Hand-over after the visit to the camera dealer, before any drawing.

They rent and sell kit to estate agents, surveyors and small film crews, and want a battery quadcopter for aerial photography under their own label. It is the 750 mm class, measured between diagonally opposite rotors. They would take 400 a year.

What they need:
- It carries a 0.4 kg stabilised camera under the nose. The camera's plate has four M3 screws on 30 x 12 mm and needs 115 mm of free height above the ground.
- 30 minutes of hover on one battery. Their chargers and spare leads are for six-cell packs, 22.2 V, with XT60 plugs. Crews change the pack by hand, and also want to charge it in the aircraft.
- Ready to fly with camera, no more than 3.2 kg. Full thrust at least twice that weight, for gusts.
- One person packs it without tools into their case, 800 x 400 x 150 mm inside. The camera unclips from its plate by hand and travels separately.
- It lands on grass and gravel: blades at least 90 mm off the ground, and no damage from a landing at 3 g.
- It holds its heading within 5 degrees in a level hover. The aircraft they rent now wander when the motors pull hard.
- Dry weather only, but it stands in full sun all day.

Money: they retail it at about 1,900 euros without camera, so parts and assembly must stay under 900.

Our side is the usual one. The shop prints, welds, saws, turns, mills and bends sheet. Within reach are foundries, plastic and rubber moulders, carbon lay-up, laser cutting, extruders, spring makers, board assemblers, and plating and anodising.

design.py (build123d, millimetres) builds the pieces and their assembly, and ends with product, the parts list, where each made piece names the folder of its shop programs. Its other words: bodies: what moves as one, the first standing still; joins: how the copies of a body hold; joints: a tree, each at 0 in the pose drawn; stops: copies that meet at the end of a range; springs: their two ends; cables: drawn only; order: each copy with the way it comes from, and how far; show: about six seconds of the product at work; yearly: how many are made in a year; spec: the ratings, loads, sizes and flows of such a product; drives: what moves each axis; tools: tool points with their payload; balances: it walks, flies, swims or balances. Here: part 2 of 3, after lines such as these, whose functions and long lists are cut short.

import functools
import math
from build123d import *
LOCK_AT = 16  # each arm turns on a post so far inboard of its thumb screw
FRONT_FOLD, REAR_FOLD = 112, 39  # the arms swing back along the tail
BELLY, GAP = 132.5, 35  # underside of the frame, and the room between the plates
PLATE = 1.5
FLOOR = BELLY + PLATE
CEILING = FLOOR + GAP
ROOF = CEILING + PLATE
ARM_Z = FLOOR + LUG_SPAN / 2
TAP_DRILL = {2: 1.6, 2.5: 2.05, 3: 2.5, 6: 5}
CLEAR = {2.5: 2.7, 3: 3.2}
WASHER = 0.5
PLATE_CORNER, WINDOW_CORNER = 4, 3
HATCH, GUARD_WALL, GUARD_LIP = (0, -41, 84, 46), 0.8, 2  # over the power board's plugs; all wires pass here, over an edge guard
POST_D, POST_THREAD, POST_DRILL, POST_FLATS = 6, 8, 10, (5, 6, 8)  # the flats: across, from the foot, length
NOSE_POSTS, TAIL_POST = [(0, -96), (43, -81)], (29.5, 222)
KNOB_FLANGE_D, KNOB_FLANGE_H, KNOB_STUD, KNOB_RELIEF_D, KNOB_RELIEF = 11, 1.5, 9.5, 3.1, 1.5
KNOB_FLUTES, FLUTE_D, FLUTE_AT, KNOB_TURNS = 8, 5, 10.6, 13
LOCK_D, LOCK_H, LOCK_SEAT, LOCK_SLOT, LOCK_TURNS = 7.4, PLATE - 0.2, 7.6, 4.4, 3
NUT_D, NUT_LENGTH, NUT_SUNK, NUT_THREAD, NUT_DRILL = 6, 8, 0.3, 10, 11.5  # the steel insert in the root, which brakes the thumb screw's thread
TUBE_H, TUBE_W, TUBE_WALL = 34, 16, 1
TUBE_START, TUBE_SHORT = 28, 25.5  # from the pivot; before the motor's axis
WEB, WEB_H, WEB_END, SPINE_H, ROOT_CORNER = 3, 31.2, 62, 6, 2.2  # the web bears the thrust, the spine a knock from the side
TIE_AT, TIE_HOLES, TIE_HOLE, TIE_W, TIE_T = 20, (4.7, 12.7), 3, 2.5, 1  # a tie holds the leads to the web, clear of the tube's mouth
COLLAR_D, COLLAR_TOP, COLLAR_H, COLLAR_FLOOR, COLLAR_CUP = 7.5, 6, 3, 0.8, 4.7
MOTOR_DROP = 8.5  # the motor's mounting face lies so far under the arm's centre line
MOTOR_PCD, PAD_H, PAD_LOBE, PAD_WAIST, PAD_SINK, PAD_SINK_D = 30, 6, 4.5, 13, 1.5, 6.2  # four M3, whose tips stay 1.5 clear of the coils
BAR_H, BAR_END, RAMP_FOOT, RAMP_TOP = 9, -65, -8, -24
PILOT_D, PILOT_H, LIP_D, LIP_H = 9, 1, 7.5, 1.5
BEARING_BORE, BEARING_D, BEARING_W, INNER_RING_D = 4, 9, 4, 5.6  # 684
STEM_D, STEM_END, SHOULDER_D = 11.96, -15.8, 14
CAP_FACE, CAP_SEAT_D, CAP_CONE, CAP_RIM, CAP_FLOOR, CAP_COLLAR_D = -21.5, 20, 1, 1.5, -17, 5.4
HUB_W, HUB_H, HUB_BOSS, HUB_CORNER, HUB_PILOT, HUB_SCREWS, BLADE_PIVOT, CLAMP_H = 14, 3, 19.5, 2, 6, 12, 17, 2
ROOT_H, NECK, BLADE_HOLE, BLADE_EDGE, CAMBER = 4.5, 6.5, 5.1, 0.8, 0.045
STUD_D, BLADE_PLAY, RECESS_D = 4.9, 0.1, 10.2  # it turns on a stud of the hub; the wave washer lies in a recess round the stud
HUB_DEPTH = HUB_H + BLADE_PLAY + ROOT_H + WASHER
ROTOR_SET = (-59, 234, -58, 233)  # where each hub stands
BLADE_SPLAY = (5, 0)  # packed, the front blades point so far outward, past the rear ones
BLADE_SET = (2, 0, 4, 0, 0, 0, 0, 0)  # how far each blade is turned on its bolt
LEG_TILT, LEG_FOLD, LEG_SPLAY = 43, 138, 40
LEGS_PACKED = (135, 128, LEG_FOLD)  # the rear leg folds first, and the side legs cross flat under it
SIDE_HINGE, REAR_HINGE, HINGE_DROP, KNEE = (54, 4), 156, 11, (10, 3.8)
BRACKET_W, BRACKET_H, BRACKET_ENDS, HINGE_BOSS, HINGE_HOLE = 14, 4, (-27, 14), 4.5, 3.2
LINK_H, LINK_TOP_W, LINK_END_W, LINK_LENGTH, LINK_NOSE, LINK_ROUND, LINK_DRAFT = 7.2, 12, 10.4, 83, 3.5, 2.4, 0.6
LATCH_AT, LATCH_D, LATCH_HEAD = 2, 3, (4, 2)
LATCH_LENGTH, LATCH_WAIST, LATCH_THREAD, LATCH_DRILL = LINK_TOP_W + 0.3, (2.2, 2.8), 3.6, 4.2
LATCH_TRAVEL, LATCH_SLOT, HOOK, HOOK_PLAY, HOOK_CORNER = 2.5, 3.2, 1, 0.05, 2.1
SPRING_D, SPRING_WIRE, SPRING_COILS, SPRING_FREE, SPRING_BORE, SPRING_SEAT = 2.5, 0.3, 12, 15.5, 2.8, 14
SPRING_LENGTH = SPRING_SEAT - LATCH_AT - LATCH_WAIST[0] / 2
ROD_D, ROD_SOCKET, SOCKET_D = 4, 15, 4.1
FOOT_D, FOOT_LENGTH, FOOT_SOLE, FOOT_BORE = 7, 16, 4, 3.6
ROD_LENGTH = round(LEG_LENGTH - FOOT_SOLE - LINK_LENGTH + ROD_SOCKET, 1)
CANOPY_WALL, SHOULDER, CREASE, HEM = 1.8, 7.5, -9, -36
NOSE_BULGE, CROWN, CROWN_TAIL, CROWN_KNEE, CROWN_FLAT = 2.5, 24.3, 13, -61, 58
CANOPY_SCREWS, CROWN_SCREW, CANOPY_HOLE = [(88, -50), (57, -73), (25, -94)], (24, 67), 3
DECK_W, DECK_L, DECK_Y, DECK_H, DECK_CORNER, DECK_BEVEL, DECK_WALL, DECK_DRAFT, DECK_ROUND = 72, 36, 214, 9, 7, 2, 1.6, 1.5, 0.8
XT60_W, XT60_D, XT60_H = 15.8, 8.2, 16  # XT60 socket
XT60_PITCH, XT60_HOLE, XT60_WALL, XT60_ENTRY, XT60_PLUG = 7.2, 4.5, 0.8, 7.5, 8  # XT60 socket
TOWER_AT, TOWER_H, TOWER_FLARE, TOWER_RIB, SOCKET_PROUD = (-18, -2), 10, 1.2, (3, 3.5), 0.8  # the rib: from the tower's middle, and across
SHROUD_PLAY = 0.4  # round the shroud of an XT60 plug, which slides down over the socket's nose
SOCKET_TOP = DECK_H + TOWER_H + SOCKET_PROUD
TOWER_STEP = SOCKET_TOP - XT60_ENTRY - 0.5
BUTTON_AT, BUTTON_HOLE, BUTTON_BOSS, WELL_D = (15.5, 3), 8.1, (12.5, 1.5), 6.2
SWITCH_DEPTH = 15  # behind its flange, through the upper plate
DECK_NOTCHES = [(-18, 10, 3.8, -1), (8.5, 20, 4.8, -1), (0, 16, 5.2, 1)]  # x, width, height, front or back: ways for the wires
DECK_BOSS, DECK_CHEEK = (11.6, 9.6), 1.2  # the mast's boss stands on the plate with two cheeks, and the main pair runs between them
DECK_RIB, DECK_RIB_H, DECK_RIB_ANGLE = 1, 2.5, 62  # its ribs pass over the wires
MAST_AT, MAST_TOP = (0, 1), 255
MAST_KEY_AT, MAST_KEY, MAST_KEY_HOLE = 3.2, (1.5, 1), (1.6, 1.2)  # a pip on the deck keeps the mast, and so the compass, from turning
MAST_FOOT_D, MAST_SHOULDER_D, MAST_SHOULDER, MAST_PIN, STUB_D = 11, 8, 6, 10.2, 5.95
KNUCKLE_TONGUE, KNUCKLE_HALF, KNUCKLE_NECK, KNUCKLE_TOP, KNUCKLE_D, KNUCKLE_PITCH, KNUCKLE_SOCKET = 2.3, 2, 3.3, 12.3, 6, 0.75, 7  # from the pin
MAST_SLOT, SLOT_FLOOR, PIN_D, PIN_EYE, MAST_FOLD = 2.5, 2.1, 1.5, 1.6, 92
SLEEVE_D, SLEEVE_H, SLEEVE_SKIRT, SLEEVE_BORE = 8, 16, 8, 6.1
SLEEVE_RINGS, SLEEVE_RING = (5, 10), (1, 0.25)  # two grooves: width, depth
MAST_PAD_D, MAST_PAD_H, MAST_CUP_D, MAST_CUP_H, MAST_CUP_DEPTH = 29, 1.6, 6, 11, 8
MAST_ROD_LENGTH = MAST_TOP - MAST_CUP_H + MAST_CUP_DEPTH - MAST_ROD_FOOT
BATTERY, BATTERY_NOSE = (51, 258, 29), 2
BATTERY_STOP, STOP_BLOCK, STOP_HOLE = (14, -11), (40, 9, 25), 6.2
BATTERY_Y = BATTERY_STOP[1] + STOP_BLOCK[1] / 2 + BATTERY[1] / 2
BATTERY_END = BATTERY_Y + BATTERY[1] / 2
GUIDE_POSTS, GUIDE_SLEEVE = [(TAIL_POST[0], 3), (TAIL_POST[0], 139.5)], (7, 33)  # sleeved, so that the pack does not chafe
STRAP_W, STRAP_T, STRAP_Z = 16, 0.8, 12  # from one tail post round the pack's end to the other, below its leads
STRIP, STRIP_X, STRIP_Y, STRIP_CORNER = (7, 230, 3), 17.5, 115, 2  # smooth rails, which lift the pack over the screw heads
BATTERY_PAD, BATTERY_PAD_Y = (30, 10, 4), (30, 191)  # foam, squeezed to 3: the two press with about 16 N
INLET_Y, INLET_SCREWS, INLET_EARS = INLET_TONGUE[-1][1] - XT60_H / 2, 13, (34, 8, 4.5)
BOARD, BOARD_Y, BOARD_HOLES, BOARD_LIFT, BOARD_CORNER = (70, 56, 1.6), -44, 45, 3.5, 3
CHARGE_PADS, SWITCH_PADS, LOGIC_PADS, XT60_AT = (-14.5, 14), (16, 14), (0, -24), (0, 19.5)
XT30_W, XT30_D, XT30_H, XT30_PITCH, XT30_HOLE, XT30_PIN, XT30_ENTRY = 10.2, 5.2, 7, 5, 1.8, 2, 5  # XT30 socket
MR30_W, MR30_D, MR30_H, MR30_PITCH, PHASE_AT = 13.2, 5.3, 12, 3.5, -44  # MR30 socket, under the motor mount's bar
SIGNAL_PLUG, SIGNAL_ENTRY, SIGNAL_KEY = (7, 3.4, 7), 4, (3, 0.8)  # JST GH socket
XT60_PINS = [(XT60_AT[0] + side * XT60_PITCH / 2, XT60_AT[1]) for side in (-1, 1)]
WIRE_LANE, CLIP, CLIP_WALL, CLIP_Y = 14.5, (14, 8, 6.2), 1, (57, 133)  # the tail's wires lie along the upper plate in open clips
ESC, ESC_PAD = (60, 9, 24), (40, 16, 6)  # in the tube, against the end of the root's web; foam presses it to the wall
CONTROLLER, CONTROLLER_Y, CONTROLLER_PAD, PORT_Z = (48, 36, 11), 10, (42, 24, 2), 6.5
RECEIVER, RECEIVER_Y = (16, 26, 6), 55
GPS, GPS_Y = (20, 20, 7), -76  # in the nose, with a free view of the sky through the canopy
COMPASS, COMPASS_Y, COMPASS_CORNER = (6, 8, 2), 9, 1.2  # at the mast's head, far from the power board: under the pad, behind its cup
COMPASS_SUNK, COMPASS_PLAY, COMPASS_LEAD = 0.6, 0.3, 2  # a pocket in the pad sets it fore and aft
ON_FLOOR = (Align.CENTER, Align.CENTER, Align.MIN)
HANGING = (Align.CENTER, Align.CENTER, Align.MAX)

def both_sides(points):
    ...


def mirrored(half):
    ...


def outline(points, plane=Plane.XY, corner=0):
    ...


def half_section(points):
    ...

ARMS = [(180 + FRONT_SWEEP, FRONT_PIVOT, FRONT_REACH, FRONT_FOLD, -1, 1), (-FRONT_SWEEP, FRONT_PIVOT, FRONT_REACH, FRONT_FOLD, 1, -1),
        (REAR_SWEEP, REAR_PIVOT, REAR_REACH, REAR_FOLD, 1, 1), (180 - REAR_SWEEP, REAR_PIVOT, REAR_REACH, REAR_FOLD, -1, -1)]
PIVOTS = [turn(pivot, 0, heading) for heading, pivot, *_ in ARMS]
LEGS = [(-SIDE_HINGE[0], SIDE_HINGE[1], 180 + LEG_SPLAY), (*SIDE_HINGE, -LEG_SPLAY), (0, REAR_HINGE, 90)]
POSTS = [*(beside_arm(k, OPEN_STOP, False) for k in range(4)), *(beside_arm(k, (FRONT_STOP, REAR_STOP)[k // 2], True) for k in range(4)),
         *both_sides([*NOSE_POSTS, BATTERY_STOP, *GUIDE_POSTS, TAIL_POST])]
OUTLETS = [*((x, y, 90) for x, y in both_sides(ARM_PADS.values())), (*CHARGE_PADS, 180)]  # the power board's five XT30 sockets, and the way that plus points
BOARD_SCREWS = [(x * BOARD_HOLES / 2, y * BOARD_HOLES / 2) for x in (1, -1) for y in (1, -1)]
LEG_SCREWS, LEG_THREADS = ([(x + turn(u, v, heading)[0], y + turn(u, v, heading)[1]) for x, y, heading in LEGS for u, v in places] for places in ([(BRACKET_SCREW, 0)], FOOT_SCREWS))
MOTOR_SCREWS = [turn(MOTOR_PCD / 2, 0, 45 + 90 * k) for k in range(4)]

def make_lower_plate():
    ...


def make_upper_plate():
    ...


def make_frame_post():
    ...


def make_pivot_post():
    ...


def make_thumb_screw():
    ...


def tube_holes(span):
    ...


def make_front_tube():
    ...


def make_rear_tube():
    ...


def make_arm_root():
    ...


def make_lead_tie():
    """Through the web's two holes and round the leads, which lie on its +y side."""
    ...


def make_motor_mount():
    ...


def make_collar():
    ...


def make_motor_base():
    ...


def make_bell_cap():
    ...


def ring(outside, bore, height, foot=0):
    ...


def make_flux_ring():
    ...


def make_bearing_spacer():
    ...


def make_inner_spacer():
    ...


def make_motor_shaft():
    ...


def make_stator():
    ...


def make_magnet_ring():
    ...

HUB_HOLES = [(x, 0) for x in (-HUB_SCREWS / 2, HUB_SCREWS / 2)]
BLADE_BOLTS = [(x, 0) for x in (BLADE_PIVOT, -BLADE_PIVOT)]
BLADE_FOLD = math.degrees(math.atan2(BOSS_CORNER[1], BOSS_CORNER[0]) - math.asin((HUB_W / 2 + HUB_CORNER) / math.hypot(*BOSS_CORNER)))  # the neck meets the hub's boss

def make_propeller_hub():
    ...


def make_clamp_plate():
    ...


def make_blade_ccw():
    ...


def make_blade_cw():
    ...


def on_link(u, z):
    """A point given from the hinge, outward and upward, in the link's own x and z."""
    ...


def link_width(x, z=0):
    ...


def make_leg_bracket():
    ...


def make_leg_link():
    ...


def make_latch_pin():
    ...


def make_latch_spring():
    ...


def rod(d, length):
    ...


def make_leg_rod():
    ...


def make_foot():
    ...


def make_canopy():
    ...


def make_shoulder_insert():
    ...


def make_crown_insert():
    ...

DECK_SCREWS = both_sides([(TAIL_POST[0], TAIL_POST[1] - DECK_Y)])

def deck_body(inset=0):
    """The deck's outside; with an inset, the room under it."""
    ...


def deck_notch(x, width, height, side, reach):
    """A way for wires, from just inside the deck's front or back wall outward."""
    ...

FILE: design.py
def make_deck():
    with BuildPart() as part:
        for body, mode in ((deck_body(), Mode.ADD), (deck_body(DECK_WALL), Mode.SUBTRACT)):
            add(body.fillet(DECK_ROUND, [edge for edge in body.edges() if edge.center().Z > 0.01]), mode=mode)
        for z, more in ((DECK_H, TOWER_FLARE + 0.2), (DECK_H + TOWER_FLARE, 0.2), (DECK_H + TOWER_H, 0)):  # the tower round the socket
            with BuildSketch(Plane.XY.offset(z)):
                with Locations(TOWER_AT):
                    RectangleRounded(*(side + 2 * (SHROUD_PLAY + DECK_WALL + more) for side in (XT60_W, XT60_D)), 2.5 + more)
        loft(ruled=True)
        with BuildSketch(Plane.XY.offset(DECK_H)):
            with Locations((TOWER_AT[0] + TOWER_RIB[0], TOWER_AT[1] - XT60_D / 2 - SHROUD_PLAY - DECK_WALL)):
                Circle(TOWER_RIB[1] / 2)
        extrude(amount=TOWER_H - 1, taper=2 * DECK_DRAFT)
        for play, corner, reach in ((SHROUD_PLAY, 1.2, TOWER_H), (0.03, 1, DECK_H - DECK_WALL - TOWER_STEP)):  # room for a plug's shroud above the step, the socket's seat below it
            with BuildSketch(Plane.XY.offset(TOWER_STEP)):
                with Locations(TOWER_AT):
                    RectangleRounded(XT60_W + 2 * play, XT60_D + 2 * play, corner)
            extrude(amount=reach, taper=-0.5, mode=Mode.SUBTRACT)
        with BuildSketch(Plane.XY.offset(DECK_H)):
            with Locations(BUTTON_AT):
                Circle(BUTTON_BOSS[0] / 2)
        extrude(amount=BUTTON_BOSS[1], taper=30)
        with BuildSketch():  # wells for the two screws, joined to the wall
            with Locations(*DECK_SCREWS):
                Circle(WELL_D / 2 + 1.2)
            with Locations(*((math.copysign(DECK_W / 2 - WELL_D / 2, x), y) for x, y in DECK_SCREWS)):
                Rectangle(WELL_D - 2, WELL_D - 0.5)
        extrude(amount=DECK_H - DECK_WALL, taper=-1)
        with BuildSketch(Plane.XY.offset(DECK_WALL)):
            with Locations(*DECK_SCREWS):
                Circle(WELL_D / 2)
        extrude(amount=DECK_H, taper=-1, mode=Mode.SUBTRACT)
        with BuildSketch(Plane.XY.offset(DECK_H - DECK_WALL - DECK_RIB_H)):  # two ribs across the mast's boss, and the bridges between its cheeks
            with Locations(MAST_AT):
                for angle in (DECK_RIB_ANGLE, -DECK_RIB_ANGLE):
                    Rectangle(DECK_W, DECK_RIB, rotation=angle)
                Rectangle(DECK_BOSS[0] - DECK_CHEEK, DECK_BOSS[1] - DECK_RIB)
                Rectangle(DECK_BOSS[0], DECK_BOSS[1] - 3 * DECK_RIB, mode=Mode.SUBTRACT)
            Rectangle(DECK_W, DECK_L - DECK_WALL, mode=Mode.INTERSECT)
        add(extrude(amount=DECK_RIB_H, taper=-0.6, mode=Mode.PRIVATE) & deck_body(DECK_WALL / 2))
        with BuildSketch():
            with Locations(MAST_AT):
                with GridLocations(DECK_BOSS[0] - DECK_CHEEK, 0, 2, 1):
                    Rectangle(DECK_CHEEK, DECK_BOSS[1])
        extrude(amount=DECK_H - DECK_WALL, taper=-0.6)
        with BuildSketch(Plane.XY.offset(DECK_H)):
            with Locations((MAST_AT[0], MAST_AT[1] + MAST_KEY_AT)):
                Circle(MAST_KEY[0] / 2)
        extrude(amount=MAST_KEY[1], taper=10)
        with Locations(*DECK_SCREWS, MAST_AT):
            Hole(CLEAR[3] / 2)
        with Locations(BUTTON_AT):
            Hole(BUTTON_HOLE / 2)
        for notch in DECK_NOTCHES:
            add(deck_notch(*notch, DECK_WALL + 2), mode=Mode.SUBTRACT)
    return part.part


MAST_BASE_OUTSIDE = [(STUB_D / 2, MAST_PIN), (STUB_D / 2, MAST_SHOULDER), (MAST_SHOULDER_D / 2, MAST_SHOULDER), (MAST_SHOULDER_D / 2, 2.5), (MAST_FOOT_D / 2, 1), (MAST_FOOT_D / 2, 0)]
MAST_BASE_THREAD, MAST_BASE_DRILL = 5.2, 6.5


def make_mast_base():
    with BuildPart() as part:
        revolve(half_section([(0, 0), (0, MAST_PIN), *MAST_BASE_OUTSIDE]), Axis.Z)
        with Locations((0, 0, MAST_PIN)):
            Sphere(STUB_D / 2, arc_size1=0, align=ON_FLOOR)
        with Locations((0, 0, MAST_PIN - SLOT_FLOOR)):
            Box(MAST_SLOT, MAST_FOOT_D, MAST_PIN, align=ON_FLOOR, mode=Mode.SUBTRACT)
        with Locations(Plane.YZ * Pos(0, MAST_PIN)):
            Hole(PIN_D / 2)
        with Locations(-Plane.XY):
            Hole(3 / 2, MAST_BASE_THREAD)
            Hole(TAP_DRILL[3] / 2, MAST_BASE_DRILL)
        with Locations(Plane((0, MAST_KEY_AT, 0), z_dir=(0, 0, -1))):
            Hole(MAST_KEY_HOLE[0] / 2, MAST_KEY_HOLE[1])
    return part.part


def make_mast_knuckle():
    # The sleeve holds the mast upright; the tongue's flanks stop it leaning to either side.
    with BuildPart() as part:
        with BuildSketch(Plane.YZ):
            Rectangle(2 * KNUCKLE_HALF, KNUCKLE_NECK, align=(Align.CENTER, Align.MIN))
            Circle(KNUCKLE_HALF)
            Circle(PIN_EYE / 2, mode=Mode.SUBTRACT)
        extrude(amount=KNUCKLE_TONGUE / 2, both=True)
        with Locations((0, 0, KNUCKLE_NECK)):
            Cylinder(KNUCKLE_D / 2, KNUCKLE_TOP - KNUCKLE_NECK, align=ON_FLOOR)
        with Locations((0, 0, KNUCKLE_TOP)):
            Hole(SOCKET_D / 2, KNUCKLE_SOCKET)
    return part.part


SLEEVE_OUTSIDE = [(SLEEVE_D / 2, 0), (SLEEVE_D / 2, SLEEVE_H - 3), (SLEEVE_D / 2 - 0.5, SLEEVE_H)]
MAST_PAD_OUTSIDE = [(MAST_CUP_D / 2, -MAST_CUP_H), (MAST_CUP_D / 2, -MAST_PAD_H - 1.5), (MAST_CUP_D / 2 + 1.5, -MAST_PAD_H), (MAST_PAD_D / 2, -MAST_PAD_H), (MAST_PAD_D / 2, 0)]


def make_mast_sleeve():
    with BuildPart() as part:
        revolve(half_section([(0, 0), *SLEEVE_OUTSIDE, (0, SLEEVE_H)]), Axis.Z)
        with Locations(-Plane.XY):
            CounterBoreHole(KNUCKLE_D / 2, SLEEVE_BORE / 2, SLEEVE_SKIRT)
        for z in SLEEVE_RINGS:
            add(ring(SLEEVE_D + 1, SLEEVE_D - 2 * SLEEVE_RING[1], SLEEVE_RING[0], z), mode=Mode.SUBTRACT)
    return part.part


def make_mast_rod():
    return rod(ROD_D, MAST_ROD_LENGTH)


def compass_pocket():
    with BuildSketch() as sketch:
        with Locations((0, COMPASS_Y)):
            RectangleRounded(COMPASS[0] + COMPASS_PLAY, COMPASS[1] + COMPASS_PLAY, COMPASS_CORNER)
    return sketch.sketch


def make_mast_pad():
    with BuildPart() as part:
        revolve(half_section([(0, -MAST_CUP_H), *MAST_PAD_OUTSIDE, (0, 0)]), Axis.Z)
        with Locations(Plane((0, 0, -MAST_CUP_H), z_dir=(0, 0, -1))):
            Hole(SOCKET_D / 2, MAST_CUP_DEPTH)
        extrude(Plane.XY.offset(-MAST_PAD_H) * compass_pocket(), COMPASS_SUNK, mode=Mode.SUBTRACT)
    return part.part


# ================================================================ electrics
def slab(width, length, height, corner):
    with BuildPart() as part:
        with BuildSketch():
            RectangleRounded(width, length, corner)
        extrude(amount=height)
    return part.part


def make_power_board():
    with BuildPart() as part:
        add(slab(*BOARD, BOARD_CORNER))
        with Locations(*BOARD_SCREWS):
            Hole(CLEAR[3] / 2)
        with Locations(*XT60_PINS):
            Hole(XT60_HOLE / 2)
        with Locations(*(Pos(x, y) * Rot(0, 0, angle) for x, y, angle in OUTLETS)):
            with GridLocations(XT30_PITCH, 0, 2, 1):
                Hole(XT30_HOLE / 2)
    return part.part


def make_board_spacer():
    return ring(POST_D, CLEAR[3], BOARD_LIFT)


def make_battery_stop():
    with BuildPart() as part:
        Box(*STOP_BLOCK, align=ON_FLOOR)
        with GridLocations(2 * BATTERY_STOP[0], 0, 2, 1):
            Hole(STOP_HOLE / 2)
    return part.part


def make_battery_strip():
    return slab(*STRIP, STRIP_CORNER)


def make_battery_pad():
    return slab(*BATTERY_PAD, STRIP_CORNER)


def make_wedge_pad():
    return slab(*ESC_PAD, STRIP_CORNER)


def make_controller_pad():
    return slab(*CONTROLLER_PAD, STRIP_CORNER)


def sleeved(x, y, z, corner, along):
    with BuildPart() as part:
        Box(x, y, z)
        fillet(part.edges().filter_by(along), corner)
    return part.part


def make_battery():
    with BuildPart() as part:
        add(sleeved(*BATTERY, 2.5, Axis.Y))
        chamfer(part.faces().sort_by(Axis.Y)[0].edges(), BATTERY_NOSE)
    return part.part


def make_battery_strap():
    """From the middle between the tail posts: a loop round each, and the band behind the pack."""
    x, r, corner = TAIL_POST[0], POST_D / 2, (BATTERY[0] / 2, BATTERY_END - TAIL_POST[1])
    with BuildPart() as part:
        with BuildSketch():
            add(outline(mirrored([(x + r + STRAP_T, 0), (corner[0] + STRAP_T, corner[1] + STRAP_T)])))
            add(outline(mirrored([(x + r, -1), (x + r, 0), corner])), mode=Mode.SUBTRACT)
            with GridLocations(2 * x, 0, 2, 1):
                Circle(r + STRAP_T)
                Circle(r, mode=Mode.SUBTRACT)
        extrude(amount=STRAP_W / 2, both=True)
    return part.part


def make_wire_clip():
    width, length, height = CLIP
    with BuildPart() as part:  # open toward +x, with a lip that springs up as the wires are pushed in
        add(slab(*CLIP, 1))
        with Locations((0, 0, CLIP_WALL)):
            Box(width - 2 * CLIP_WALL, length, height - 2 * CLIP_WALL, align=ON_FLOOR, mode=Mode.SUBTRACT)
            Box(width, length, height / 2, align=(Align.MIN, Align.CENTER, Align.MIN), mode=Mode.SUBTRACT)
    return part.part


def make_edge_guard():
    """A U-shaped strip, pushed onto the edge of the upper plate's hatch."""
    width, length = HATCH[2:]
    with BuildPart() as part:
        with BuildSketch(Plane.XY.offset(-GUARD_WALL)):
            RectangleRounded(width + 2 * GUARD_LIP, length + 2 * GUARD_LIP, WINDOW_CORNER + GUARD_LIP)
            RectangleRounded(width - 2 * GUARD_WALL, length - 2 * GUARD_WALL, WINDOW_CORNER - GUARD_WALL, mode=Mode.SUBTRACT)
        extrude(amount=PLATE + 2 * GUARD_WALL)
        with BuildSketch():
            Rectangle(2 * width, 2 * length)
            RectangleRounded(width, length, WINDOW_CORNER, mode=Mode.SUBTRACT)
        extrude(amount=PLATE, mode=Mode.SUBTRACT)
    return part.part


def make_speed_controller():
    return sleeved(*ESC, 4, Axis.X)


def signal_body(length, more=0):
    with BuildPart() as part:
        with BuildSketch():
            Rectangle(SIGNAL_PLUG[0] + more, SIGNAL_PLUG[1] + more)
            with Locations((0, SIGNAL_PLUG[1] / 2)):
                Rectangle(SIGNAL_KEY[0], 2 * SIGNAL_KEY[1])
        extrude(amount=length)
    return part.part


def make_signal_plug():
    return signal_body(SIGNAL_PLUG[2], 0.04)


# The flight controller's sockets, each from its floor outward: the four speed controllers, power board, GPS module, receiver and compass
PORTS = [Pos(0, 0, PORT_Z) * Rot(0, 0, angle) * Pos(along, SIGNAL_ENTRY - CONTROLLER[angle % 180 == 0] / 2, 0) * Rot(90, 0, 0)
         for angle, along in ((-90, 9), (90, -9), (90, 1), (-90, -1), (0, -18), (0, -9), (180, 0), (180, 10))]


def make_flight_controller():
    with BuildPart() as part:
        add(slab(*CONTROLLER, 2))
        chamfer(part.edges().group_by(Axis.Z)[-1], 1)
        with Locations(*PORTS):
            add(signal_body(SIGNAL_ENTRY), mode=Mode.SUBTRACT)
    return part.part


def make_receiver():
    return slab(*RECEIVER, 1.5)


def make_gps_module():
    with BuildPart() as part:
        add(slab(GPS[0], GPS[1], GPS[2] - 4, 1))
        add(slab(GPS[0] - 2, GPS[1] - 2, GPS[2], 2))
    return part.part


def make_compass():
    return slab(*COMPASS, COMPASS_CORNER)


def keyed(width, depth, height):
    """An XT60, XT30 or MR30 housing along z, keyed by its two bevels."""
    with BuildPart() as part:
        with BuildSketch():
            Rectangle(width, depth)
            chamfer(vertices().group_by(Axis.X)[0], depth / 4)
            fillet(vertices().group_by(Axis.X)[-1], 1)
        extrude(amount=height)
    return part.part


def xt60_male():
    with BuildPart() as part:
        add(keyed(XT60_W, XT60_D, XT60_H))
        with Locations((0, 0, XT60_H - XT60_ENTRY)):
            add(keyed(XT60_W - 2 * XT60_WALL, XT60_D - 2 * XT60_WALL, XT60_ENTRY), mode=Mode.SUBTRACT)
        with Locations((0, 0, XT60_H - XT60_ENTRY)):
            with GridLocations(XT60_PITCH, 0, 2, 1):
                Cylinder(3.5 / 2 + 0.02, XT60_ENTRY - 1, align=ON_FLOOR)
    return part.part


def xt60_female():
    """Its nose points down from z = 0."""
    with BuildPart() as part:
        add(keyed(XT60_W, XT60_D, XT60_PLUG))
        with Locations((0, 0, -XT60_ENTRY)):
            add(keyed(XT60_W - 2 * XT60_WALL - 0.2, XT60_D - 2 * XT60_WALL - 0.2, XT60_ENTRY))
            with GridLocations(XT60_PITCH, 0, 2, 1):
                Cylinder(3.5 / 2, XT60_ENTRY - 0.5, align=ON_FLOOR, mode=Mode.SUBTRACT)
    return part.part


def make_deck_socket():
    flange = SOCKET_TOP - XT60_ENTRY - DECK_H + DECK_WALL
    with BuildPart() as part:
        add(xt60_female())
        with Locations((0, 0, flange)):  # it bears under the deck
            add(slab(XT60_W + 3, XT60_D + 3, 1.5, 2))
        with Locations((0, 0, XT60_PLUG)):  # solder cups
            with GridLocations(XT60_PITCH, 0, 2, 1):
                Cylinder(2, 4, align=ON_FLOOR)
    return part.part


def make_battery_socket():
    """It lies in the upper plate's notch with its mouth to the tail, and its ears on the plate."""
    with BuildPart() as part:
        with Locations(Pos(0, -XT60_H / 2, XT60_D / 2 - PLATE) * Rot(-90, 0, 0)):
            add(xt60_male())
        with BuildSketch():
            SlotOverall(*INLET_EARS[:2])
            Rectangle(XT60_W - XT60_WALL, XT60_H, mode=Mode.SUBTRACT)
        extrude(amount=INLET_EARS[2])
        with GridLocations(2 * INLET_SCREWS, 0, 2, 1):
            Hole(3 / 2)
    return part.part


def make_phase_socket():
    with BuildPart() as part:
        add(keyed(MR30_W, MR30_D, MR30_H))
        with Locations((0, 0, MR30_H)):
            with GridLocations(MR30_PITCH, 0, 3, 1):
                Hole(XT30_PIN / 2, XT30_ENTRY + 0.5)
    return part.part


def make_phase_plug():
    with BuildPart() as part:
        add(keyed(MR30_W, MR30_D, MR30_H))
        with GridLocations(MR30_PITCH, 0, 3, 1):
            Cylinder(XT30_PIN / 2 + 0.02, XT30_ENTRY, align=HANGING)
    return part.part


def make_lead_socket():
    with BuildPart() as part:
        add(keyed(XT30_W, XT30_D, XT30_H))
        with Locations((-XT30_PITCH / 2, 0, XT30_H), (XT30_PITCH / 2, 0, XT30_H)):
            Hole(XT30_PIN / 2, XT30_ENTRY + 0.5)
    return part.part


def make_lead_plug():
    with BuildPart() as part:
        add(keyed(XT30_W, XT30_D, XT30_H))
        with GridLocations(XT30_PITCH, 0, 2, 1):
            Cylinder(XT30_PIN / 2 + 0.02, XT30_ENTRY, align=HANGING)
    return part.part


def make_push_switch():
    with BuildPart() as part:
        revolve(half_section([(0, -SWITCH_DEPTH), (3.2, -SWITCH_DEPTH), (3.2, -8), (4, -8), (4, 0), (5, 0), (5, 0.6), (4.2, 1.2), (3, 1.2), (3, 2.3), (2.5, 2.8), (0, 2.8)]), Axis.Z)
    return part.part


# ================================================================ standard parts
def screw(d, length, head, key, depth):
    with BuildPart() as part:
        revolve(half_section([(0, -length), (d * 0.38, -length), (d / 2, d * 0.12 - length), (d / 2, 0), *head, (0, head[-1][1])]), Axis.Z)
        with BuildSketch(Plane.XY.offset(head[-1][1])):
            RegularPolygon(key / 2, 6, major_radius=False)
        extrude(amount=-depth, mode=Mode.SUBTRACT)
    return part.part


def cap_screw(d, length):
    across, key = {2: (3.8, 1.5), 2.5: (4.5, 2), 3: (5.5, 2.5)}[d]
    return screw(d, length, [(across / 2, 0), (across / 2, d * 0.9), (across / 2 - d * 0.08, d)], key, d * 0.55)


def button_screw(length):
    across, high, key = 5.7, 1.65, 2
    return screw(3, length, [(across / 2, 0), (across / 2, high * 0.15), (across * 0.455, high * 0.4), (across * 0.21, high)], key, high * 0.65)


def nut(d, flats, height, collar=0):
    with BuildPart() as part:
        with BuildSketch():
            RegularPolygon(flats / 2, 6, major_radius=False)
        extrude(amount=height)
        if collar:
            Cylinder(flats * 0.46, collar, align=ON_FLOOR)
        Hole(d / 2)
    return part.part


# ================================================================ places
UPSIDE_DOWN = Rot(180, 0, 0)
ARM_AT = [Pos(*PIVOTS[k], ARM_Z) * Rot(0, 0, ARMS[k][0]) for k in range(4)]
SPANS = [reach - pivot for _, pivot, reach, *_ in ARMS]
MOTOR_AT = [ARM_AT[k] * Pos(SPANS[k], 0, -MOTOR_DROP) for k in range(4)]
KNOB_AT = [place * Pos(LOCK_AT, 0, BELLY - ARM_Z) for place in ARM_AT]
LEAD_SIDES = [folding * (1, -1)[k // 2] for k, (*_, folding, _) in enumerate(ARMS)]  # the side of each root along which the leads run
ESC_AT = [place * Pos(WEB_END + ESC[0] / 2, side * (TUBE_W / 2 - TUBE_WALL - ESC[1] / 2), 0) for place, side in zip(ARM_AT, LEAD_SIDES)]
PHASE_Z = MOTOR_DROP - BAR_H / 2 - MR30_D / 2
PHASE_PLUG_AT = [place * Pos(PHASE_AT, 0, PHASE_Z) * Plane.YZ.location for place in MOTOR_AT]
ROTOR_AT = [Pos(MOTOR_AT[k].position) * Rot(0, 0, ROTOR_SET[k]) for k in range(4)]
HUB_AT = [place * Pos(0, 0, CAP_FACE) for place in ROTOR_AT]
BLADE_AT = [HUB_AT[k // 2] * Rot(0, 0, 180 * (k % 2)) * Pos(BLADE_PIVOT, 0, -HUB_H - BLADE_PLAY - ROOT_H / 2) * Rot(0, 0, BLADE_SET[k]) for k in range(8)]
COLLAR_AT = [ARM_AT[k] * Pos(x + TUBE_START, side * TUBE_W / 2, 0) * Rot(-90 * side, 0, 0) for k in range(4) for side in (1, -1) for x in tube_holes(SPANS[k])]

HINGE_AT = [Pos(x, y, BELLY - HINGE_DROP) * Rot(0, 0, heading) for x, y, heading in LEGS]
LINK_AT = [place * Pos(KNEE[0], 0, KNEE[1]) * Rot(0, 90 - LEG_TILT, 0) for place in HINGE_AT]
DOWN_THE_LEG, ACROSS_THE_LEG = Rot(0, 90, 0), Rot(-90, 0, 0)
LATCH_PIN_AT = [place * Pos(LATCH_AT, 0, 0) * ACROSS_THE_LEG for place in LINK_AT]
CHEEK = link_width(on_link(0, 0)[0], on_link(0, 0)[1]) / 2 + 0.03
DECK_AT = Pos(0, DECK_Y, ROOF)
MAST_BASE_AT = DECK_AT * Pos(*MAST_AT, DECK_H)
MAST_PIN_AT = MAST_BASE_AT * Pos(0, 0, MAST_PIN)
MAST_PAD_AT = Pos(MAST_AT[0], DECK_Y + MAST_AT[1], MAST_TOP)
COMPASS_AT = MAST_PAD_AT * Pos(0, COMPASS_Y, COMPASS_SUNK - MAST_PAD_H - COMPASS[2])
BOARD_AT = Pos(0, BOARD_Y, FLOOR + BOARD_LIFT)
SUPPLY_AT = BOARD_AT * Pos(*XT60_AT, BOARD[2])
INLET_AT = Pos(0, INLET_Y, ROOF)
BATTERY_PLUG_AT = INLET_AT * Pos(0, XT60_H / 2, XT60_D / 2 - PLATE) * Rot(-90, 0, 0)
BATTERY_Z = FLOOR + STRIP[2] + BATTERY[2] / 2
CONTROLLER_AT = Pos(0, CONTROLLER_Y, ROOF + CONTROLLER_PAD[2])
SWITCH_AT = DECK_AT * Pos(*BUTTON_AT, DECK_H + BUTTON_BOSS[1])
OUTLET_AT = [BOARD_AT * Pos(x, y, BOARD[2]) * Rot(0, 0, angle) for x, y, angle in OUTLETS]
CANOPY_SCREW_AT = [Pos(x, y, ROOF + z) for x, y, z in both_sides([*((*p, SHOULDER) for p in CANOPY_SCREWS), (*CROWN_SCREW, CROWN_TAIL)])]

if __name__ == "__main__":
    frame_post, pivot_post, thumb_screw, collar = make_frame_post(), make_pivot_post(), make_thumb_screw(), make_collar()
    front_tube, rear_tube, arm_root, motor_mount = make_front_tube(), make_rear_tube(), make_arm_root(), make_motor_mount()
    motor_base, stator, spacer, shaft = make_motor_base(), make_stator(), make_bearing_spacer(), make_motor_shaft()
    bell_cap, flux_ring, magnet_ring = make_bell_cap(), make_flux_ring(), make_magnet_ring()
    hub, clamp_plate, blade_ccw, blade_cw = make_propeller_hub(), make_clamp_plate(), make_blade_ccw(), make_blade_cw()
    bracket, link, leg_rod, foot = make_leg_bracket(), make_leg_link(), make_leg_rod(), make_foot()
    shoulder_insert, crown_insert = make_shoulder_insert(), make_crown_insert()
    board_spacer, strip, esc, lead_socket, lead_plug, clip = make_board_spacer(), make_battery_strip(), make_speed_controller(), make_lead_socket(), make_lead_plug(), make_wire_clip()
    inner_spacer, wave_washer, blade_washer = make_inner_spacer(), ring(10, 5.2, WASHER), ring(HUB_W, 5.2, WASHER)
    thread_insert, lead_tie, wedge_pad, battery_pad = ring(NUT_D, 4, NUT_LENGTH), make_lead_tie(), make_wedge_pad(), make_battery_pad()
    phase_socket, phase_plug, signal_plug, latch_pin, latch_spring = make_phase_socket(), make_phase_plug(), make_signal_plug(), make_latch_pin(), make_latch_spring()
    guide_sleeve = ring(GUIDE_SLEEVE[0], POST_D, GUIDE_SLEEVE[1])
    inner_ring, outer_ring = ring(INNER_RING_D, BEARING_BORE, BEARING_W), ring(BEARING_D, INNER_RING_D + 0.3, BEARING_W)
    washer, end_washer, lock_nut = ring(7, 3.2, WASHER), ring(5, 2.2, 0.3), nut(3, 5.5, 2.4, 4)
    m2x3, m2x5, m25x6, m25x8, m3x8_cap = cap_screw(2, 3), cap_screw(2, 5), cap_screw(2.5, 6), cap_screw(2.5, 8), cap_screw(3, 8)
    m3 = {length: button_screw(length) for length in (6, 8, 10, 12, 14, 18)}
    bearing_at = [place * Pos(0, 0, z) for place in MOTOR_AT for z in (-LIP_H - BEARING_W, STEM_END)]
    assembly = Compound(children=[
        Pos(0, 0, BELLY) * make_lower_plate(),  # Lower plate-1
        Pos(0, 0, CEILING) * make_upper_plate(),  # Upper plate-1
        *[Pos(x, y, FLOOR) * frame_post for x, y in POSTS],  # Frame post
        *[Pos(x, y, BELLY) * UPSIDE_DOWN * m3[8] for x, y in POSTS[:-2]],  # Lower screw
        *[Pos(x, y, BELLY) * UPSIDE_DOWN * m3x8_cap for x, y in POSTS[-2:]],  # Tail screw
        *[Pos(x, y, ROOF) * m3[8] for x, y in POSTS[:-2]],  # Upper screw
        *[Pos(x, y, FLOOR) * pivot_post for x, y in PIVOTS],  # Pivot post
        *[Pos(x, y) * end * m3[8] for end in (Pos(0, 0, BELLY) * UPSIDE_DOWN, Pos(0, 0, ROOF)) for x, y in PIVOTS],  # Pivot screw
        *[place * thumb_screw for place in KNOB_AT],  # Thumb screw
        *[place * Pos(0, 0, PLATE + NUT_SUNK) * thread_insert for place in KNOB_AT],  # Thread insert
        *[place * arm_root for place in ARM_AT],  # Arm root
        *[place * Pos(TIE_AT, 0, 0) * Rot(0, 0, 90 - 90 * side) * lead_tie for place, side in zip(ARM_AT, LEAD_SIDES)],  # Lead tie
        *[place * Pos(TUBE_START, 0, 0) * front_tube for place in ARM_AT[:2]],  # Front tube
        *[place * Pos(TUBE_START, 0, 0) * rear_tube for place in ARM_AT[2:]],  # Rear tube
        *[place * collar for place in COLLAR_AT],  # Collar
        *[place * Pos(0, 0, COLLAR_FLOOR) * m25x8 for place in COLLAR_AT],  # Collar screw
        *[place * esc for place in ESC_AT],  # Speed controller
        *[place * Rot(90 * side, 0, 0) * Pos(0, 0, (TUBE_W - 2 * TUBE_WALL - ESC_PAD[2]) / 2) * wedge_pad for place, side in zip(ESC_AT, LEAD_SIDES)],  # Wedge pad
        *[place * phase_plug for place in PHASE_PLUG_AT],  # Phase plug
        *[place * Pos(0, 0, -MR30_H) * phase_socket for place in PHASE_PLUG_AT],  # Phase socket
        *[place * motor_mount for place in MOTOR_AT],  # Motor mount
        *[place * Pos(x, y, PAD_H - PAD_SINK) * m3[8] for place in MOTOR_AT for x, y in MOTOR_SCREWS],  # Motor screw
        *[place * motor_base for place in MOTOR_AT],  # Motor base
        *[place * stator for place in MOTOR_AT],  # Stator
        *[place * outer_ring for place in bearing_at],  # Bearing outer ring
        *[place * inner_ring for place in bearing_at],  # Bearing inner ring
        *[place * Pos(0, 0, STEM_END + BEARING_W) * spacer for place in MOTOR_AT],  # Bearing spacer
        *[place * Pos(0, 0, STEM_END + BEARING_W) * inner_spacer for place in MOTOR_AT],  # Inner spacer
        *[place * shaft for place in ROTOR_AT],  # Motor shaft
        *[place * bell_cap for place in ROTOR_AT],  # Bell cap
        *[place * flux_ring for place in ROTOR_AT],  # Flux ring
        *[place * magnet_ring for place in ROTOR_AT],  # Magnet ring
        *[place * Pos(0, 0, -LIP_H) * end_washer for place in ROTOR_AT],  # Shaft washer
        *[place * Pos(0, 0, 0.3 - LIP_H) * m2x5 for place in ROTOR_AT],  # Shaft screw
        *[place * hub for place in HUB_AT],  # Propeller hub
        *[place * Pos(0, 0, -HUB_DEPTH - CLAMP_H) * clamp_plate for place in HUB_AT],  # Clamp plate
        *[place * Pos(x, y, -HUB_DEPTH - CLAMP_H) * UPSIDE_DOWN * m3[14] for place in HUB_AT for x, y in HUB_HOLES],  # Hub screw
        *[place * Pos(x, y, -HUB_DEPTH - CLAMP_H) * UPSIDE_DOWN * m3[10] for place in HUB_AT for x, y in BLADE_BOLTS],  # Blade bolt
        *[place * Pos(0, 0, ROOT_H / 2) * wave_washer for place in BLADE_AT],  # Blade wave washer
        *[place * Pos(0, 0, -ROOT_H / 2 - WASHER) * blade_washer for place in BLADE_AT],  # Blade washer
        *[BLADE_AT[k] * blade_ccw for k in (0, 1, 4, 5)],  # Blade CCW
        *[BLADE_AT[k] * blade_cw for k in (2, 3, 6, 7)],  # Blade CW
        *[place * bracket for place in HINGE_AT],  # Leg bracket
        *[Pos(x, y, FLOOR) * m3[6] for x, y in LEG_SCREWS],  # Bracket screw
        *[Pos(x, y, BELLY - BRACKET_H) * UPSIDE_DOWN * m3[6] for x, y in LEG_THREADS],  # Foot screw
        *[place * link for place in LINK_AT],  # Leg link
        *[place * Pos(LINK_LENGTH - ROD_SOCKET, 0, 0) * DOWN_THE_LEG * leg_rod for place in LINK_AT],  # Leg rod
        *[place * Pos(LINK_LENGTH - ROD_SOCKET + ROD_LENGTH + FOOT_SOLE - FOOT_LENGTH, 0, 0) * DOWN_THE_LEG * foot for place in LINK_AT],  # Foot
        *[place * latch_pin for place in LATCH_PIN_AT],  # Latch pin
        *[place * Pos(0, 0, LATCH_LENGTH / 2) * m2x3 for place in LATCH_PIN_AT],  # Latch screw
        *[place * Pos(SPRING_SEAT - SPRING_LENGTH, 0, 0) * DOWN_THE_LEG * latch_spring for place in LINK_AT],  # Latch spring
        *[place * ACROSS_THE_LEG * Pos(0, 0, -CHEEK - WASHER) * washer for place in HINGE_AT],  # Leg wave washer
        *[place * ACROSS_THE_LEG * Pos(0, 0, -CHEEK - WASHER) * UPSIDE_DOWN * m3[18] for place in HINGE_AT],  # Leg bolt
        *[place * ACROSS_THE_LEG * Pos(0, 0, CHEEK) * lock_nut for place in HINGE_AT],  # Leg nut
        Pos(0, 0, ROOF) * make_canopy(),  # Canopy-1
        *[Pos(x, y, ROOF) * shoulder_insert for x, y in both_sides(CANOPY_SCREWS)],  # Shoulder insert
        *[Pos(x, y, ROOF) * crown_insert for x, y in both_sides([CROWN_SCREW])],  # Crown insert
        *[place * m25x6 for place in CANOPY_SCREW_AT],  # Canopy screw
        DECK_AT * make_deck(),  # Deck-1
        *[DECK_AT * Pos(x, y, DECK_WALL) * m3[10] for x, y in DECK_SCREWS],  # Deck screw
        DECK_AT * Pos(*TOWER_AT, SOCKET_TOP - XT60_ENTRY) * UPSIDE_DOWN * make_deck_socket(),  # Deck socket-1
        SWITCH_AT * make_push_switch(),  # Push switch-1
        DECK_AT * Pos(*BUTTON_AT, DECK_H - DECK_WALL - 2) * nut(8, 10, 2),  # Switch nut-1
        MAST_BASE_AT * make_mast_base(),  # Mast base-1
        MAST_BASE_AT * Pos(0, 0, -DECK_WALL) * UPSIDE_DOWN * m3[6],  # Mast screw-1
        MAST_PIN_AT * Rot(0, 90, 0) * Pos(0, 0, -2.5) * rod(PIN_D, 5),  # Mast pin-1
        MAST_PIN_AT * make_mast_knuckle(),  # Mast knuckle-1
        MAST_BASE_AT * Pos(0, 0, MAST_SHOULDER) * make_mast_sleeve(),  # Mast sleeve-1
        MAST_PIN_AT * Pos(0, 0, KNUCKLE_TOP - KNUCKLE_SOCKET) * make_mast_rod(),  # Mast rod-1
        MAST_PAD_AT * make_mast_pad(),  # Mast pad-1
        COMPASS_AT * make_compass(),  # Compass-1
        BOARD_AT * make_power_board(),  # Power board-1
        *[BOARD_AT * Pos(x, y, -BOARD_LIFT) * board_spacer for x, y in BOARD_SCREWS],  # Board spacer
        *[BOARD_AT * Pos(x, y, -BOARD_LIFT - PLATE) * UPSIDE_DOWN * m3[12] for x, y in BOARD_SCREWS],  # Board screw
        *[BOARD_AT * Pos(x, y, BOARD[2]) * lock_nut for x, y in BOARD_SCREWS],  # Board nut
        SUPPLY_AT * xt60_male(),  # Supply socket-1
        SUPPLY_AT * Pos(0, 0, XT60_H) * xt60_female(),  # Supply plug-1
        INLET_AT * make_battery_socket(),  # Battery socket-1
        *[INLET_AT * Pos(x, 0, -PLATE) * UPSIDE_DOWN * m3[6] for x in (INLET_SCREWS, -INLET_SCREWS)],  # Socket screw
        BATTERY_PLUG_AT * xt60_female(),  # Battery plug-1
        Pos(0, BATTERY_Y, BATTERY_Z) * make_battery(),  # Battery-1
        *[Pos(x, y, FLOOR + 1) * guide_sleeve for x, y in both_sides(GUIDE_POSTS)],  # Guide sleeve
        Pos(0, BATTERY_STOP[1], FLOOR) * make_battery_stop(),  # Battery stop-1
        *[Pos(x, STRIP_Y, FLOOR) * strip for x in (STRIP_X, -STRIP_X)],  # Battery strip
        *[Pos(0, y, CEILING - BATTERY_PAD[2]) * battery_pad for y in BATTERY_PAD_Y],  # Battery pad
        Pos(0, TAIL_POST[1], FLOOR + STRAP_Z) * make_battery_strap(),  # Battery strap-1
        *[place * lead_socket for place in OUTLET_AT],  # Lead socket
        *[place * Pos(0, 0, XT30_H) * lead_plug for place in OUTLET_AT],  # Lead plug
        *[Pos(side * (WIRE_LANE + 1), y, ROOF) * Rot(0, 0, 90 + 90 * side) * clip for y in CLIP_Y for side in (1, -1)],  # Wire clip
        Pos(*HATCH[:2], CEILING) * make_edge_guard(),  # Edge guard-1
        Pos(0, CONTROLLER_Y, ROOF) * make_controller_pad(),  # Controller pad-1
        CONTROLLER_AT * make_flight_controller(),  # Flight controller-1
        *[CONTROLLER_AT * port * signal_plug for port in PORTS],  # Signal plug
        Pos(0, RECEIVER_Y, ROOF) * make_receiver(),  # Receiver-1
        Pos(0, GPS_Y, ROOF) * make_gps_module(),  # GPS module-1
    ])


# ================================================================ product
def made(name, material, finish, **more):
    return name, {"folder": name.lower().replace(" ", "_"), "material": material, "finish": finish, **more}


def bought(name, sold_as, finish=None, **more):
    return name, {"bought": sold_as, **({"finish": finish} if finish else {}), **more}


def thread(male, d, pitch, z0, z1, x=0, y=0):
    return {"male": male, "d": d, "pitch": pitch, "from": [x, y, z0], "to": [x, y, z1]}


ALU, HARD_ALU, BLACK, BRIGHT, DARK_STEEL = "aluminium 6061-T6", "aluminium 7075-T6", "black anodised", "aluminium", "blackened steel"
LOCKED = " with locking patch"
PIECES = dict([
    made("Lower plate", HARD_ALU, BLACK), made("Upper plate", HARD_ALU, BLACK), made("Pivot post", "stainless steel 303", "stainless steel"),
    made("Thumb screw", HARD_ALU, BRIGHT, threads=[thread(True, 4, 0.7, LOCK_H + KNOB_RELIEF, KNOB_STUD)]),
    made("Arm root", ALU, BLACK), made("Motor mount", ALU, BLACK), made("Collar", ALU, "#f0702a anodised"),
    made("Front tube", ALU, BLACK), made("Rear tube", ALU, BLACK),
    made("Motor base", ALU, BRIGHT), made("Bell cap", ALU, BRIGHT), made("Bearing spacer", ALU, BRIGHT), made("Inner spacer", ALU, BRIGHT),
    made("Flux ring", "mild steel S235", "black paint"), made("Motor shaft", "stainless steel 420", "stainless steel"),
    made("Propeller hub", ALU, BRIGHT), made("Clamp plate", ALU, BLACK),
    made("Blade CCW", "PA6-GF30", "#2b2c26 plastic"), made("Blade CW", "PA6-GF30", "#2b2c26 plastic"),
    made("Leg bracket", ALU, BLACK), made("Leg link", "PA6-GF30", "black plastic"), made("Leg rod", HARD_ALU, BLACK), made("Foot", "rubber EPDM", "black rubber"),
    made("Latch pin", "stainless steel 303", "stainless steel"), made("Latch spring", "stainless steel 304", "stainless steel"),
    made("Canopy", "ASA", "#e81c12 plastic"), made("Shoulder insert", ALU, BLACK), made("Crown insert", ALU, BLACK), made("Deck", "ASA", "black plastic"),
    made("Mast base", ALU, BLACK), made("Mast rod", HARD_ALU, BLACK), made("Mast pad", ALU, BLACK),
    made("Mast knuckle", HARD_ALU, BLACK, threads=[thread(True, KNUCKLE_D, KNUCKLE_PITCH, KNUCKLE_NECK, KNUCKLE_TOP)]),
    made("Mast sleeve", ALU, BRIGHT, threads=[thread(False, KNUCKLE_D, KNUCKLE_PITCH, SLEEVE_SKIRT, SLEEVE_H)]),
    made("Power board", "FR4", "blue plastic"), made("Board spacer", "acetal (POM)", "white plastic"), made("Battery strip", "ABS", "black plastic"), made("Battery stop", "ABS", "black plastic"),
    *(made(name, "foam", "black foam") for name in ("Battery pad", "Wedge pad", "Controller pad")),
    bought("Frame post", "round standoff M3 x 35, 6 across, with spanner flats", BLACK, material=ALU, grams=2.3, threads=[thread(False, 3, 0.5, 0, POST_THREAD), thread(False, 3, 0.5, GAP - POST_THREAD, GAP)]),
    bought("Thread insert", "screw-locking thread insert M4 in M6 x 8", "stainless steel", material="stainless steel 303", grams=0.9, threads=[thread(True, NUT_D, 1, 0, NUT_LENGTH), thread(False, 4, 0.7, 0, NUT_LENGTH)]),
    bought("Stator", "stator stack 40 x 8 with 18 coils, wound for 250 rpm/V, 24 V, 6 A, 14 A at the peak", "copper", material="copper", grams=46),
    bought("Magnet ring", "rotor magnet ring 42.9 x 40.5 x 8, 24 poles, NdFeB", "nickel", material="steel", grams=8),
    bought("Bearing outer ring", "BEARING 684"), bought("Bearing inner ring", "BEARING 684"),
    bought("Speed controller", "brushless speed controller 40 A, 6S, sleeved, with its current limit set to 12 A", "black plastic", material="FR4", grams=26),
    bought("Battery", "lithium polymer battery 6S 22.2 V 5.5 Ah, long pack with flying lead, protection board, balancer and thermistor", "dark grey plastic", material="ABS", grams=780),
    bought("Battery strap", "hook-and-loop strap 16 x 180", "black fabric", material="fabric", grams=2),
    bought("Wire clip", "self-adhesive open wire clip 14 x 8", "black plastic", material="PA6", grams=0.4),
    bought("Edge guard", "grommet strip for sheet of 1.5, 250 long", "black rubber", material="rubber EPDM", grams=1.5),
    bought("Guide sleeve", "heat-shrink tube 6 x 0.5, 33 long", "black plastic", material="LDPE", grams=0.3),
    bought("Lead tie", "cable tie 2.5 x 100", "black plastic", material="PA6", grams=0.1),
    bought("Flight controller", "flight controller 5 V 2 W with gyroscopes, accelerometers and barometer", "dark grey plastic", material="ABS", grams=30),
    bought("Receiver", "radio receiver 2.4 GHz, 5 V 0.3 W", "black plastic", material="ABS", grams=6),
    bought("GPS module", "GPS module 5 V 0.3 W", "beige plastic", material="FR4", grams=9),
    bought("Compass", "three-axis compass module, I2C, 5 V 0.05 W, potted, with a four-core lead", "black plastic", material="FR4", grams=0.3),
    bought("Deck socket", "XT60 panel socket, female, 60 A", "yellow plastic", material="PA6", grams=4),
    bought("Battery socket", "XT60 connector, male, 60 A, in a screw-on holder", "black plastic", material="PA6", grams=5, threads=[thread(False, 3, 0.5, 0, INLET_EARS[2], x) for x in (INLET_SCREWS, -INLET_SCREWS)]),
    *(bought(name, "XT60 plug, female, 60 A", "black plastic", material="PA6", grams=3.5) for name in ("Battery plug", "Supply plug")),
    bought("Supply socket", "XT60-M board connector 60 A", "yellow plastic", material="PA6", grams=3.5),
    bought("Lead socket", "XT30UPB-F board connector 15 A, 30 A at the peak", "yellow plastic", material="PA6", grams=1),
    bought("Lead plug", "XT30U-M plug 15 A, 30 A at the peak", "yellow plastic", material="PA6", grams=1),
    *(bought(name, f"MR30-{kind} three-pole connector 15 A, 30 A at the peak", "black plastic", material="PA6", grams=1.2) for name, kind in (("Phase plug", "M"), ("Phase socket", "F"))),
    bought("Signal plug", "JST GH plug, four poles", "white plastic", material="PA6", grams=0.1),
    bought("Push switch", "latching push switch 8 mm, 36 V 1 A, with potted leads", "chrome", material="brass", grams=4, threads=[thread(True, 8, 0.75, 0, -8)]),
    bought("Switch nut", "panel nut M8x0.75", "nickel", material="brass", grams=0.6, threads=[thread(False, 8, 0.75, 0, 2)]),
    *(bought(name, "ISO7380 M3x6" + LOCKED, DARK_STEEL) for name in ("Bracket screw", "Foot screw", "Socket screw", "Mast screw")),
    *(bought(name, "ISO7380 M3x8" + LOCKED, DARK_STEEL) for name in ("Lower screw", "Upper screw", "Pivot screw", "Motor screw")),
    *(bought(name, "ISO7380 M3x10" + LOCKED, DARK_STEEL) for name in ("Blade bolt", "Deck screw")),
    bought("Board screw", "ISO7380 M3x12", DARK_STEEL), bought("Hub screw", "ISO7380 M3x14" + LOCKED, DARK_STEEL),
    bought("Leg bolt", "ISO7380 M3x18", DARK_STEEL), bought("Tail screw", "ISO4762 M3x8" + LOCKED, DARK_STEEL),
    bought("Collar screw", "ISO4762 M2.5x8" + LOCKED, "stainless steel"), bought("Canopy screw", "ISO4762 M2.5x6", DARK_STEEL), bought("Latch screw", "ISO4762 M2x3" + LOCKED, "stainless steel"),
    bought("Shaft screw", "ISO4762 M2x5" + LOCKED), bought("Shaft washer", "ISO7089 M2"), bought("Mast pin", "spring pin ISO8752 1.5x5", DARK_STEEL, material="spring steel", grams=0.05),
    *(bought(name, f"wave spring washer {size}, free height 1, {newtons} N at 0.5", "stainless steel", material="stainless spring steel 301", grams=0.06)
      for name, size, newtons in (("Blade wave washer", "5.2 x 10 x 0.15", 40), ("Leg wave washer", "3.2 x 7 x 0.25", 120))),
    bought("Blade washer", "thrust washer 5.2 x 14 x 0.5", "white plastic", material="PTFE", grams=0.15),
    bought("Leg nut", "ISO10511 M3", DARK_STEEL), bought("Board nut", "ISO10511 M3"),
])


def of(name, k, each=1):
    """The copies of a piece that belong to unit k, when each unit has so many."""
    return [f"{name}-{k * each + i + 1}" for i in range(each)]


def one(name, k):
    return f"{name}-{k + 1}"


def every(name, count):
    return of(name, 0, count)


def point(place, x=0, y=0, z=0):
    return [round(v, 3) for v in (place * Pos(x, y, z)).position]


def way(place, x, y, z):
    return [round(v, 4) for v in (place * Pos(x, y, z)).position - place.position]


def tube(k):
    return one(("Front tube", "Rear tube")[k // 2], k % 2)


def blade(k):
    return one("Blade CCW" if ARMS[k // 2][5] > 0 else "Blade CW", k // 4 * 2 + k % 2)


def put(copies, coming_from=None, travel=30):
    return {"put": [copies] if isinstance(copies, str) else copies, **({"from": coming_from, "travel": travel} if coming_from else {})}


UP, DOWN = [0, 0, 1], [0, 0, -1]
BODIES, JOINS, JOINTS, STOPS, DRIVES, SPRINGS, BUILT_ASIDE = {"frame": ["Lower plate-1"]}, [], [], [], [], [], []

for k, (heading, _, _, fold, folding, spin) in enumerate(ARMS):
    n, at = k + 1, ARM_AT[k]
    outers, inners, collars, screws = of("Bearing outer ring", k, 2), of("Bearing inner ring", k, 2), of("Collar", k, 8), of("Collar screw", k, 8)
    BODIES[f"thumb screw {n}"] = [one("Thumb screw", k)]
    BODIES[f"arm {n}"] = [tube(k), *(one(name, k) for name in ("Arm root", "Thread insert", "Lead tie", "Speed controller", "Wedge pad", "Phase plug", "Phase socket", "Motor mount", "Motor base", "Stator", "Bearing spacer")),
                          *of("Motor screw", k, 4), *outers, *collars, *screws]
    BODIES[f"rotor {n}"] = [*(one(name, k) for name in ("Bell cap", "Motor shaft", "Inner spacer", "Flux ring", "Magnet ring", "Shaft washer", "Shaft screw", "Propeller hub", "Clamp plate")), *inners,
                            *(copy for name in ("Hub screw", "Blade bolt", "Blade wave washer", "Blade washer") for copy in of(name, k, 2))]
    JOINS += [[one("Wedge pad", k), one("Speed controller", k), "glue"], [one("Lead tie", k), one("Arm root", k), "tie"],
              [one("Phase plug", k), one("Motor mount", k), "glue"], [one("Phase plug", k), one("Phase socket", k), "press"],
              [one("Stator", k), one("Motor base", k), "glue"], [one("Magnet ring", k), one("Flux ring", k), "glue"],
              [one("Flux ring", k), one("Bell cap", k), "glue"], [one("Motor shaft", k), one("Bell cap", k), "press"], *([outer, one("Motor base", k), "glue"] for outer in outers)]
    # To fold an arm, its thumb screw is eased out of its seat and its blades are laid outward, side by side.
    first = {f"thumb screw {n}": -360 * LOCK_TURNS, f"rotor {n}": ((heading + 90 - BLADE_SPLAY[k // 2] * folding - ROTOR_SET[k]) * spin) % 360, **{f"blade {2 * k + i + 1}": (-90, 90)[i] - BLADE_SET[2 * k + i] for i in (0, 1)}}
    JOINTS += [{"name": f"arm {n}", "type": "hinge", "on": "frame", "moves": f"arm {n}", "at": point(at), "axis": [0, 0, folding], "range": [0, fold], "after": first, "holds_by": [one("Thumb screw", k), "Lower plate-1"]},
               {"name": f"thumb screw {n}", "type": "screw", "on": f"arm {n}", "moves": f"thumb screw {n}", "at": point(KNOB_AT[k]), "axis": UP, "pitch": 0.7, "range": [-360 * KNOB_TURNS, 0], "comes_out": True},
               {"name": f"rotor {n}", "type": "hinge", "on": f"arm {n}", "moves": f"rotor {n}", "at": point(MOTOR_AT[k]), "axis": [0, 0, spin]}]
    STOPS += [{"joint": f"arm {n}", "at": 0, "between": [one("Arm root", k), one("Frame post", k)]}, {"joint": f"arm {n}", "at": fold, "between": [tube(k), one("Frame post", k + 4)]}]
    # Direct drive, 0.038 N m an ampere, 0.4 ohm. Hover with the camera: 2,900 rpm, 7.65 N, 0.19 N m, 5 A in the coils on average. Full throttle on 22.2 V: 4,400 rpm, 11.5 A.
    # On a full pack the controller's limit of 12 A holds the peak at 4,500 rpm, 18.5 N and 0.46 N m.
    DRIVES.append({"joint": f"rotor {n}", "by": [one("Motor base", k), one("Flux ring", k)], "rated": 0.2, "peak": 0.46, "speed": 27000, "brake": False})
    for b in (2 * k, 2 * k + 1):
        BODIES[f"blade {b + 1}"] = [blade(b)]
        ends = [-BLADE_FOLD - BLADE_SET[b], BLADE_FOLD - BLADE_SET[b]]
        JOINTS.append({"name": f"blade {b + 1}", "type": "hinge", "on": f"rotor {n}", "moves": f"blade {b + 1}", "at": point(BLADE_AT[b]), "axis": UP, "range": ends, "holds_by": [one("Blade wave washer", b), blade(b)]})
        STOPS += [{"joint": f"blade {b + 1}", "at": end, "between": [blade(b), one("Propeller hub", k)]} for end in ends]
    BUILT_ASIDE += [
        {"group": f"bell {n}", "steps": [put(one("Bell cap", k)), put(one("Motor shaft", k), DOWN), put(one("Flux ring", k), UP), put(one("Magnet ring", k), UP)]},
        {"group": f"controller {n}", "steps": [put(one("Speed controller", k)), put(one("Wedge pad", k), way(at, 0, -LEAD_SIDES[k], 0))]},
        {"group": f"root {n}", "steps": [put(one("Arm root", k)), put(one("Thread insert", k), DOWN)]},
        {"group": f"motor {n}", "steps": [put(one("Motor base", k)), put([outers[0], inners[0]], DOWN), put(one("Bearing spacer", k), DOWN), put(one("Inner spacer", k), DOWN), put([outers[1], inners[1]], DOWN), put(one("Stator", k), DOWN),
                                          put(f"@bell {n}", DOWN), put(one("Shaft washer", k), UP), put(one("Shaft screw", k), UP), put(one("Motor mount", k), UP), put(of("Motor screw", k, 4), UP),
                                          put(one("Phase plug", k), DOWN), put(one("Phase socket", k), way(at, -1, 0, 0))]},  # the socket hangs out of the tube on its leads
        {"group": f"arm {n}", "steps": [put(tube(k)), put(f"@controller {n}", way(at, -1, 0, 0), 100), put(f"@root {n}", way(at, -1, 0, 0), 45), put(f"@motor {n}", way(at, 1, 0, 0), 50),
                                        *(put(copies[i:i + 4], way(at, 0, side, 0), 15) for i, side in ((0, 1), (4, -1)) for copies in (collars, screws)), {"put": [one("Lead tie", k)], "in_place": "tied"}]},
        {"group": f"propeller {n}", "steps": [put(one("Propeller hub", k)), put(of("Blade wave washer", k, 2), DOWN), put([blade(2 * k), blade(2 * k + 1)], DOWN), put(of("Blade washer", k, 2), DOWN),
                                              put(one("Clamp plate", k), DOWN), put(of("Blade bolt", k, 2), DOWN)]}]  # all goes over the hub's studs

for front, rear in ((0, 3), (1, 2)):  # a front arm lies outside the rear one, which folds first, and its thumb screw passes where the side leg stood
    arm = {joint["name"]: joint for joint in JOINTS}
    arm[f"arm {front + 1}"]["after"].update({**arm[f"arm {rear + 1}"]["after"], f"arm {rear + 1}": REAR_FOLD, f"latch {front + 1}": LATCH_TRAVEL, f"leg {front + 1}": LEGS_PACKED[front]})
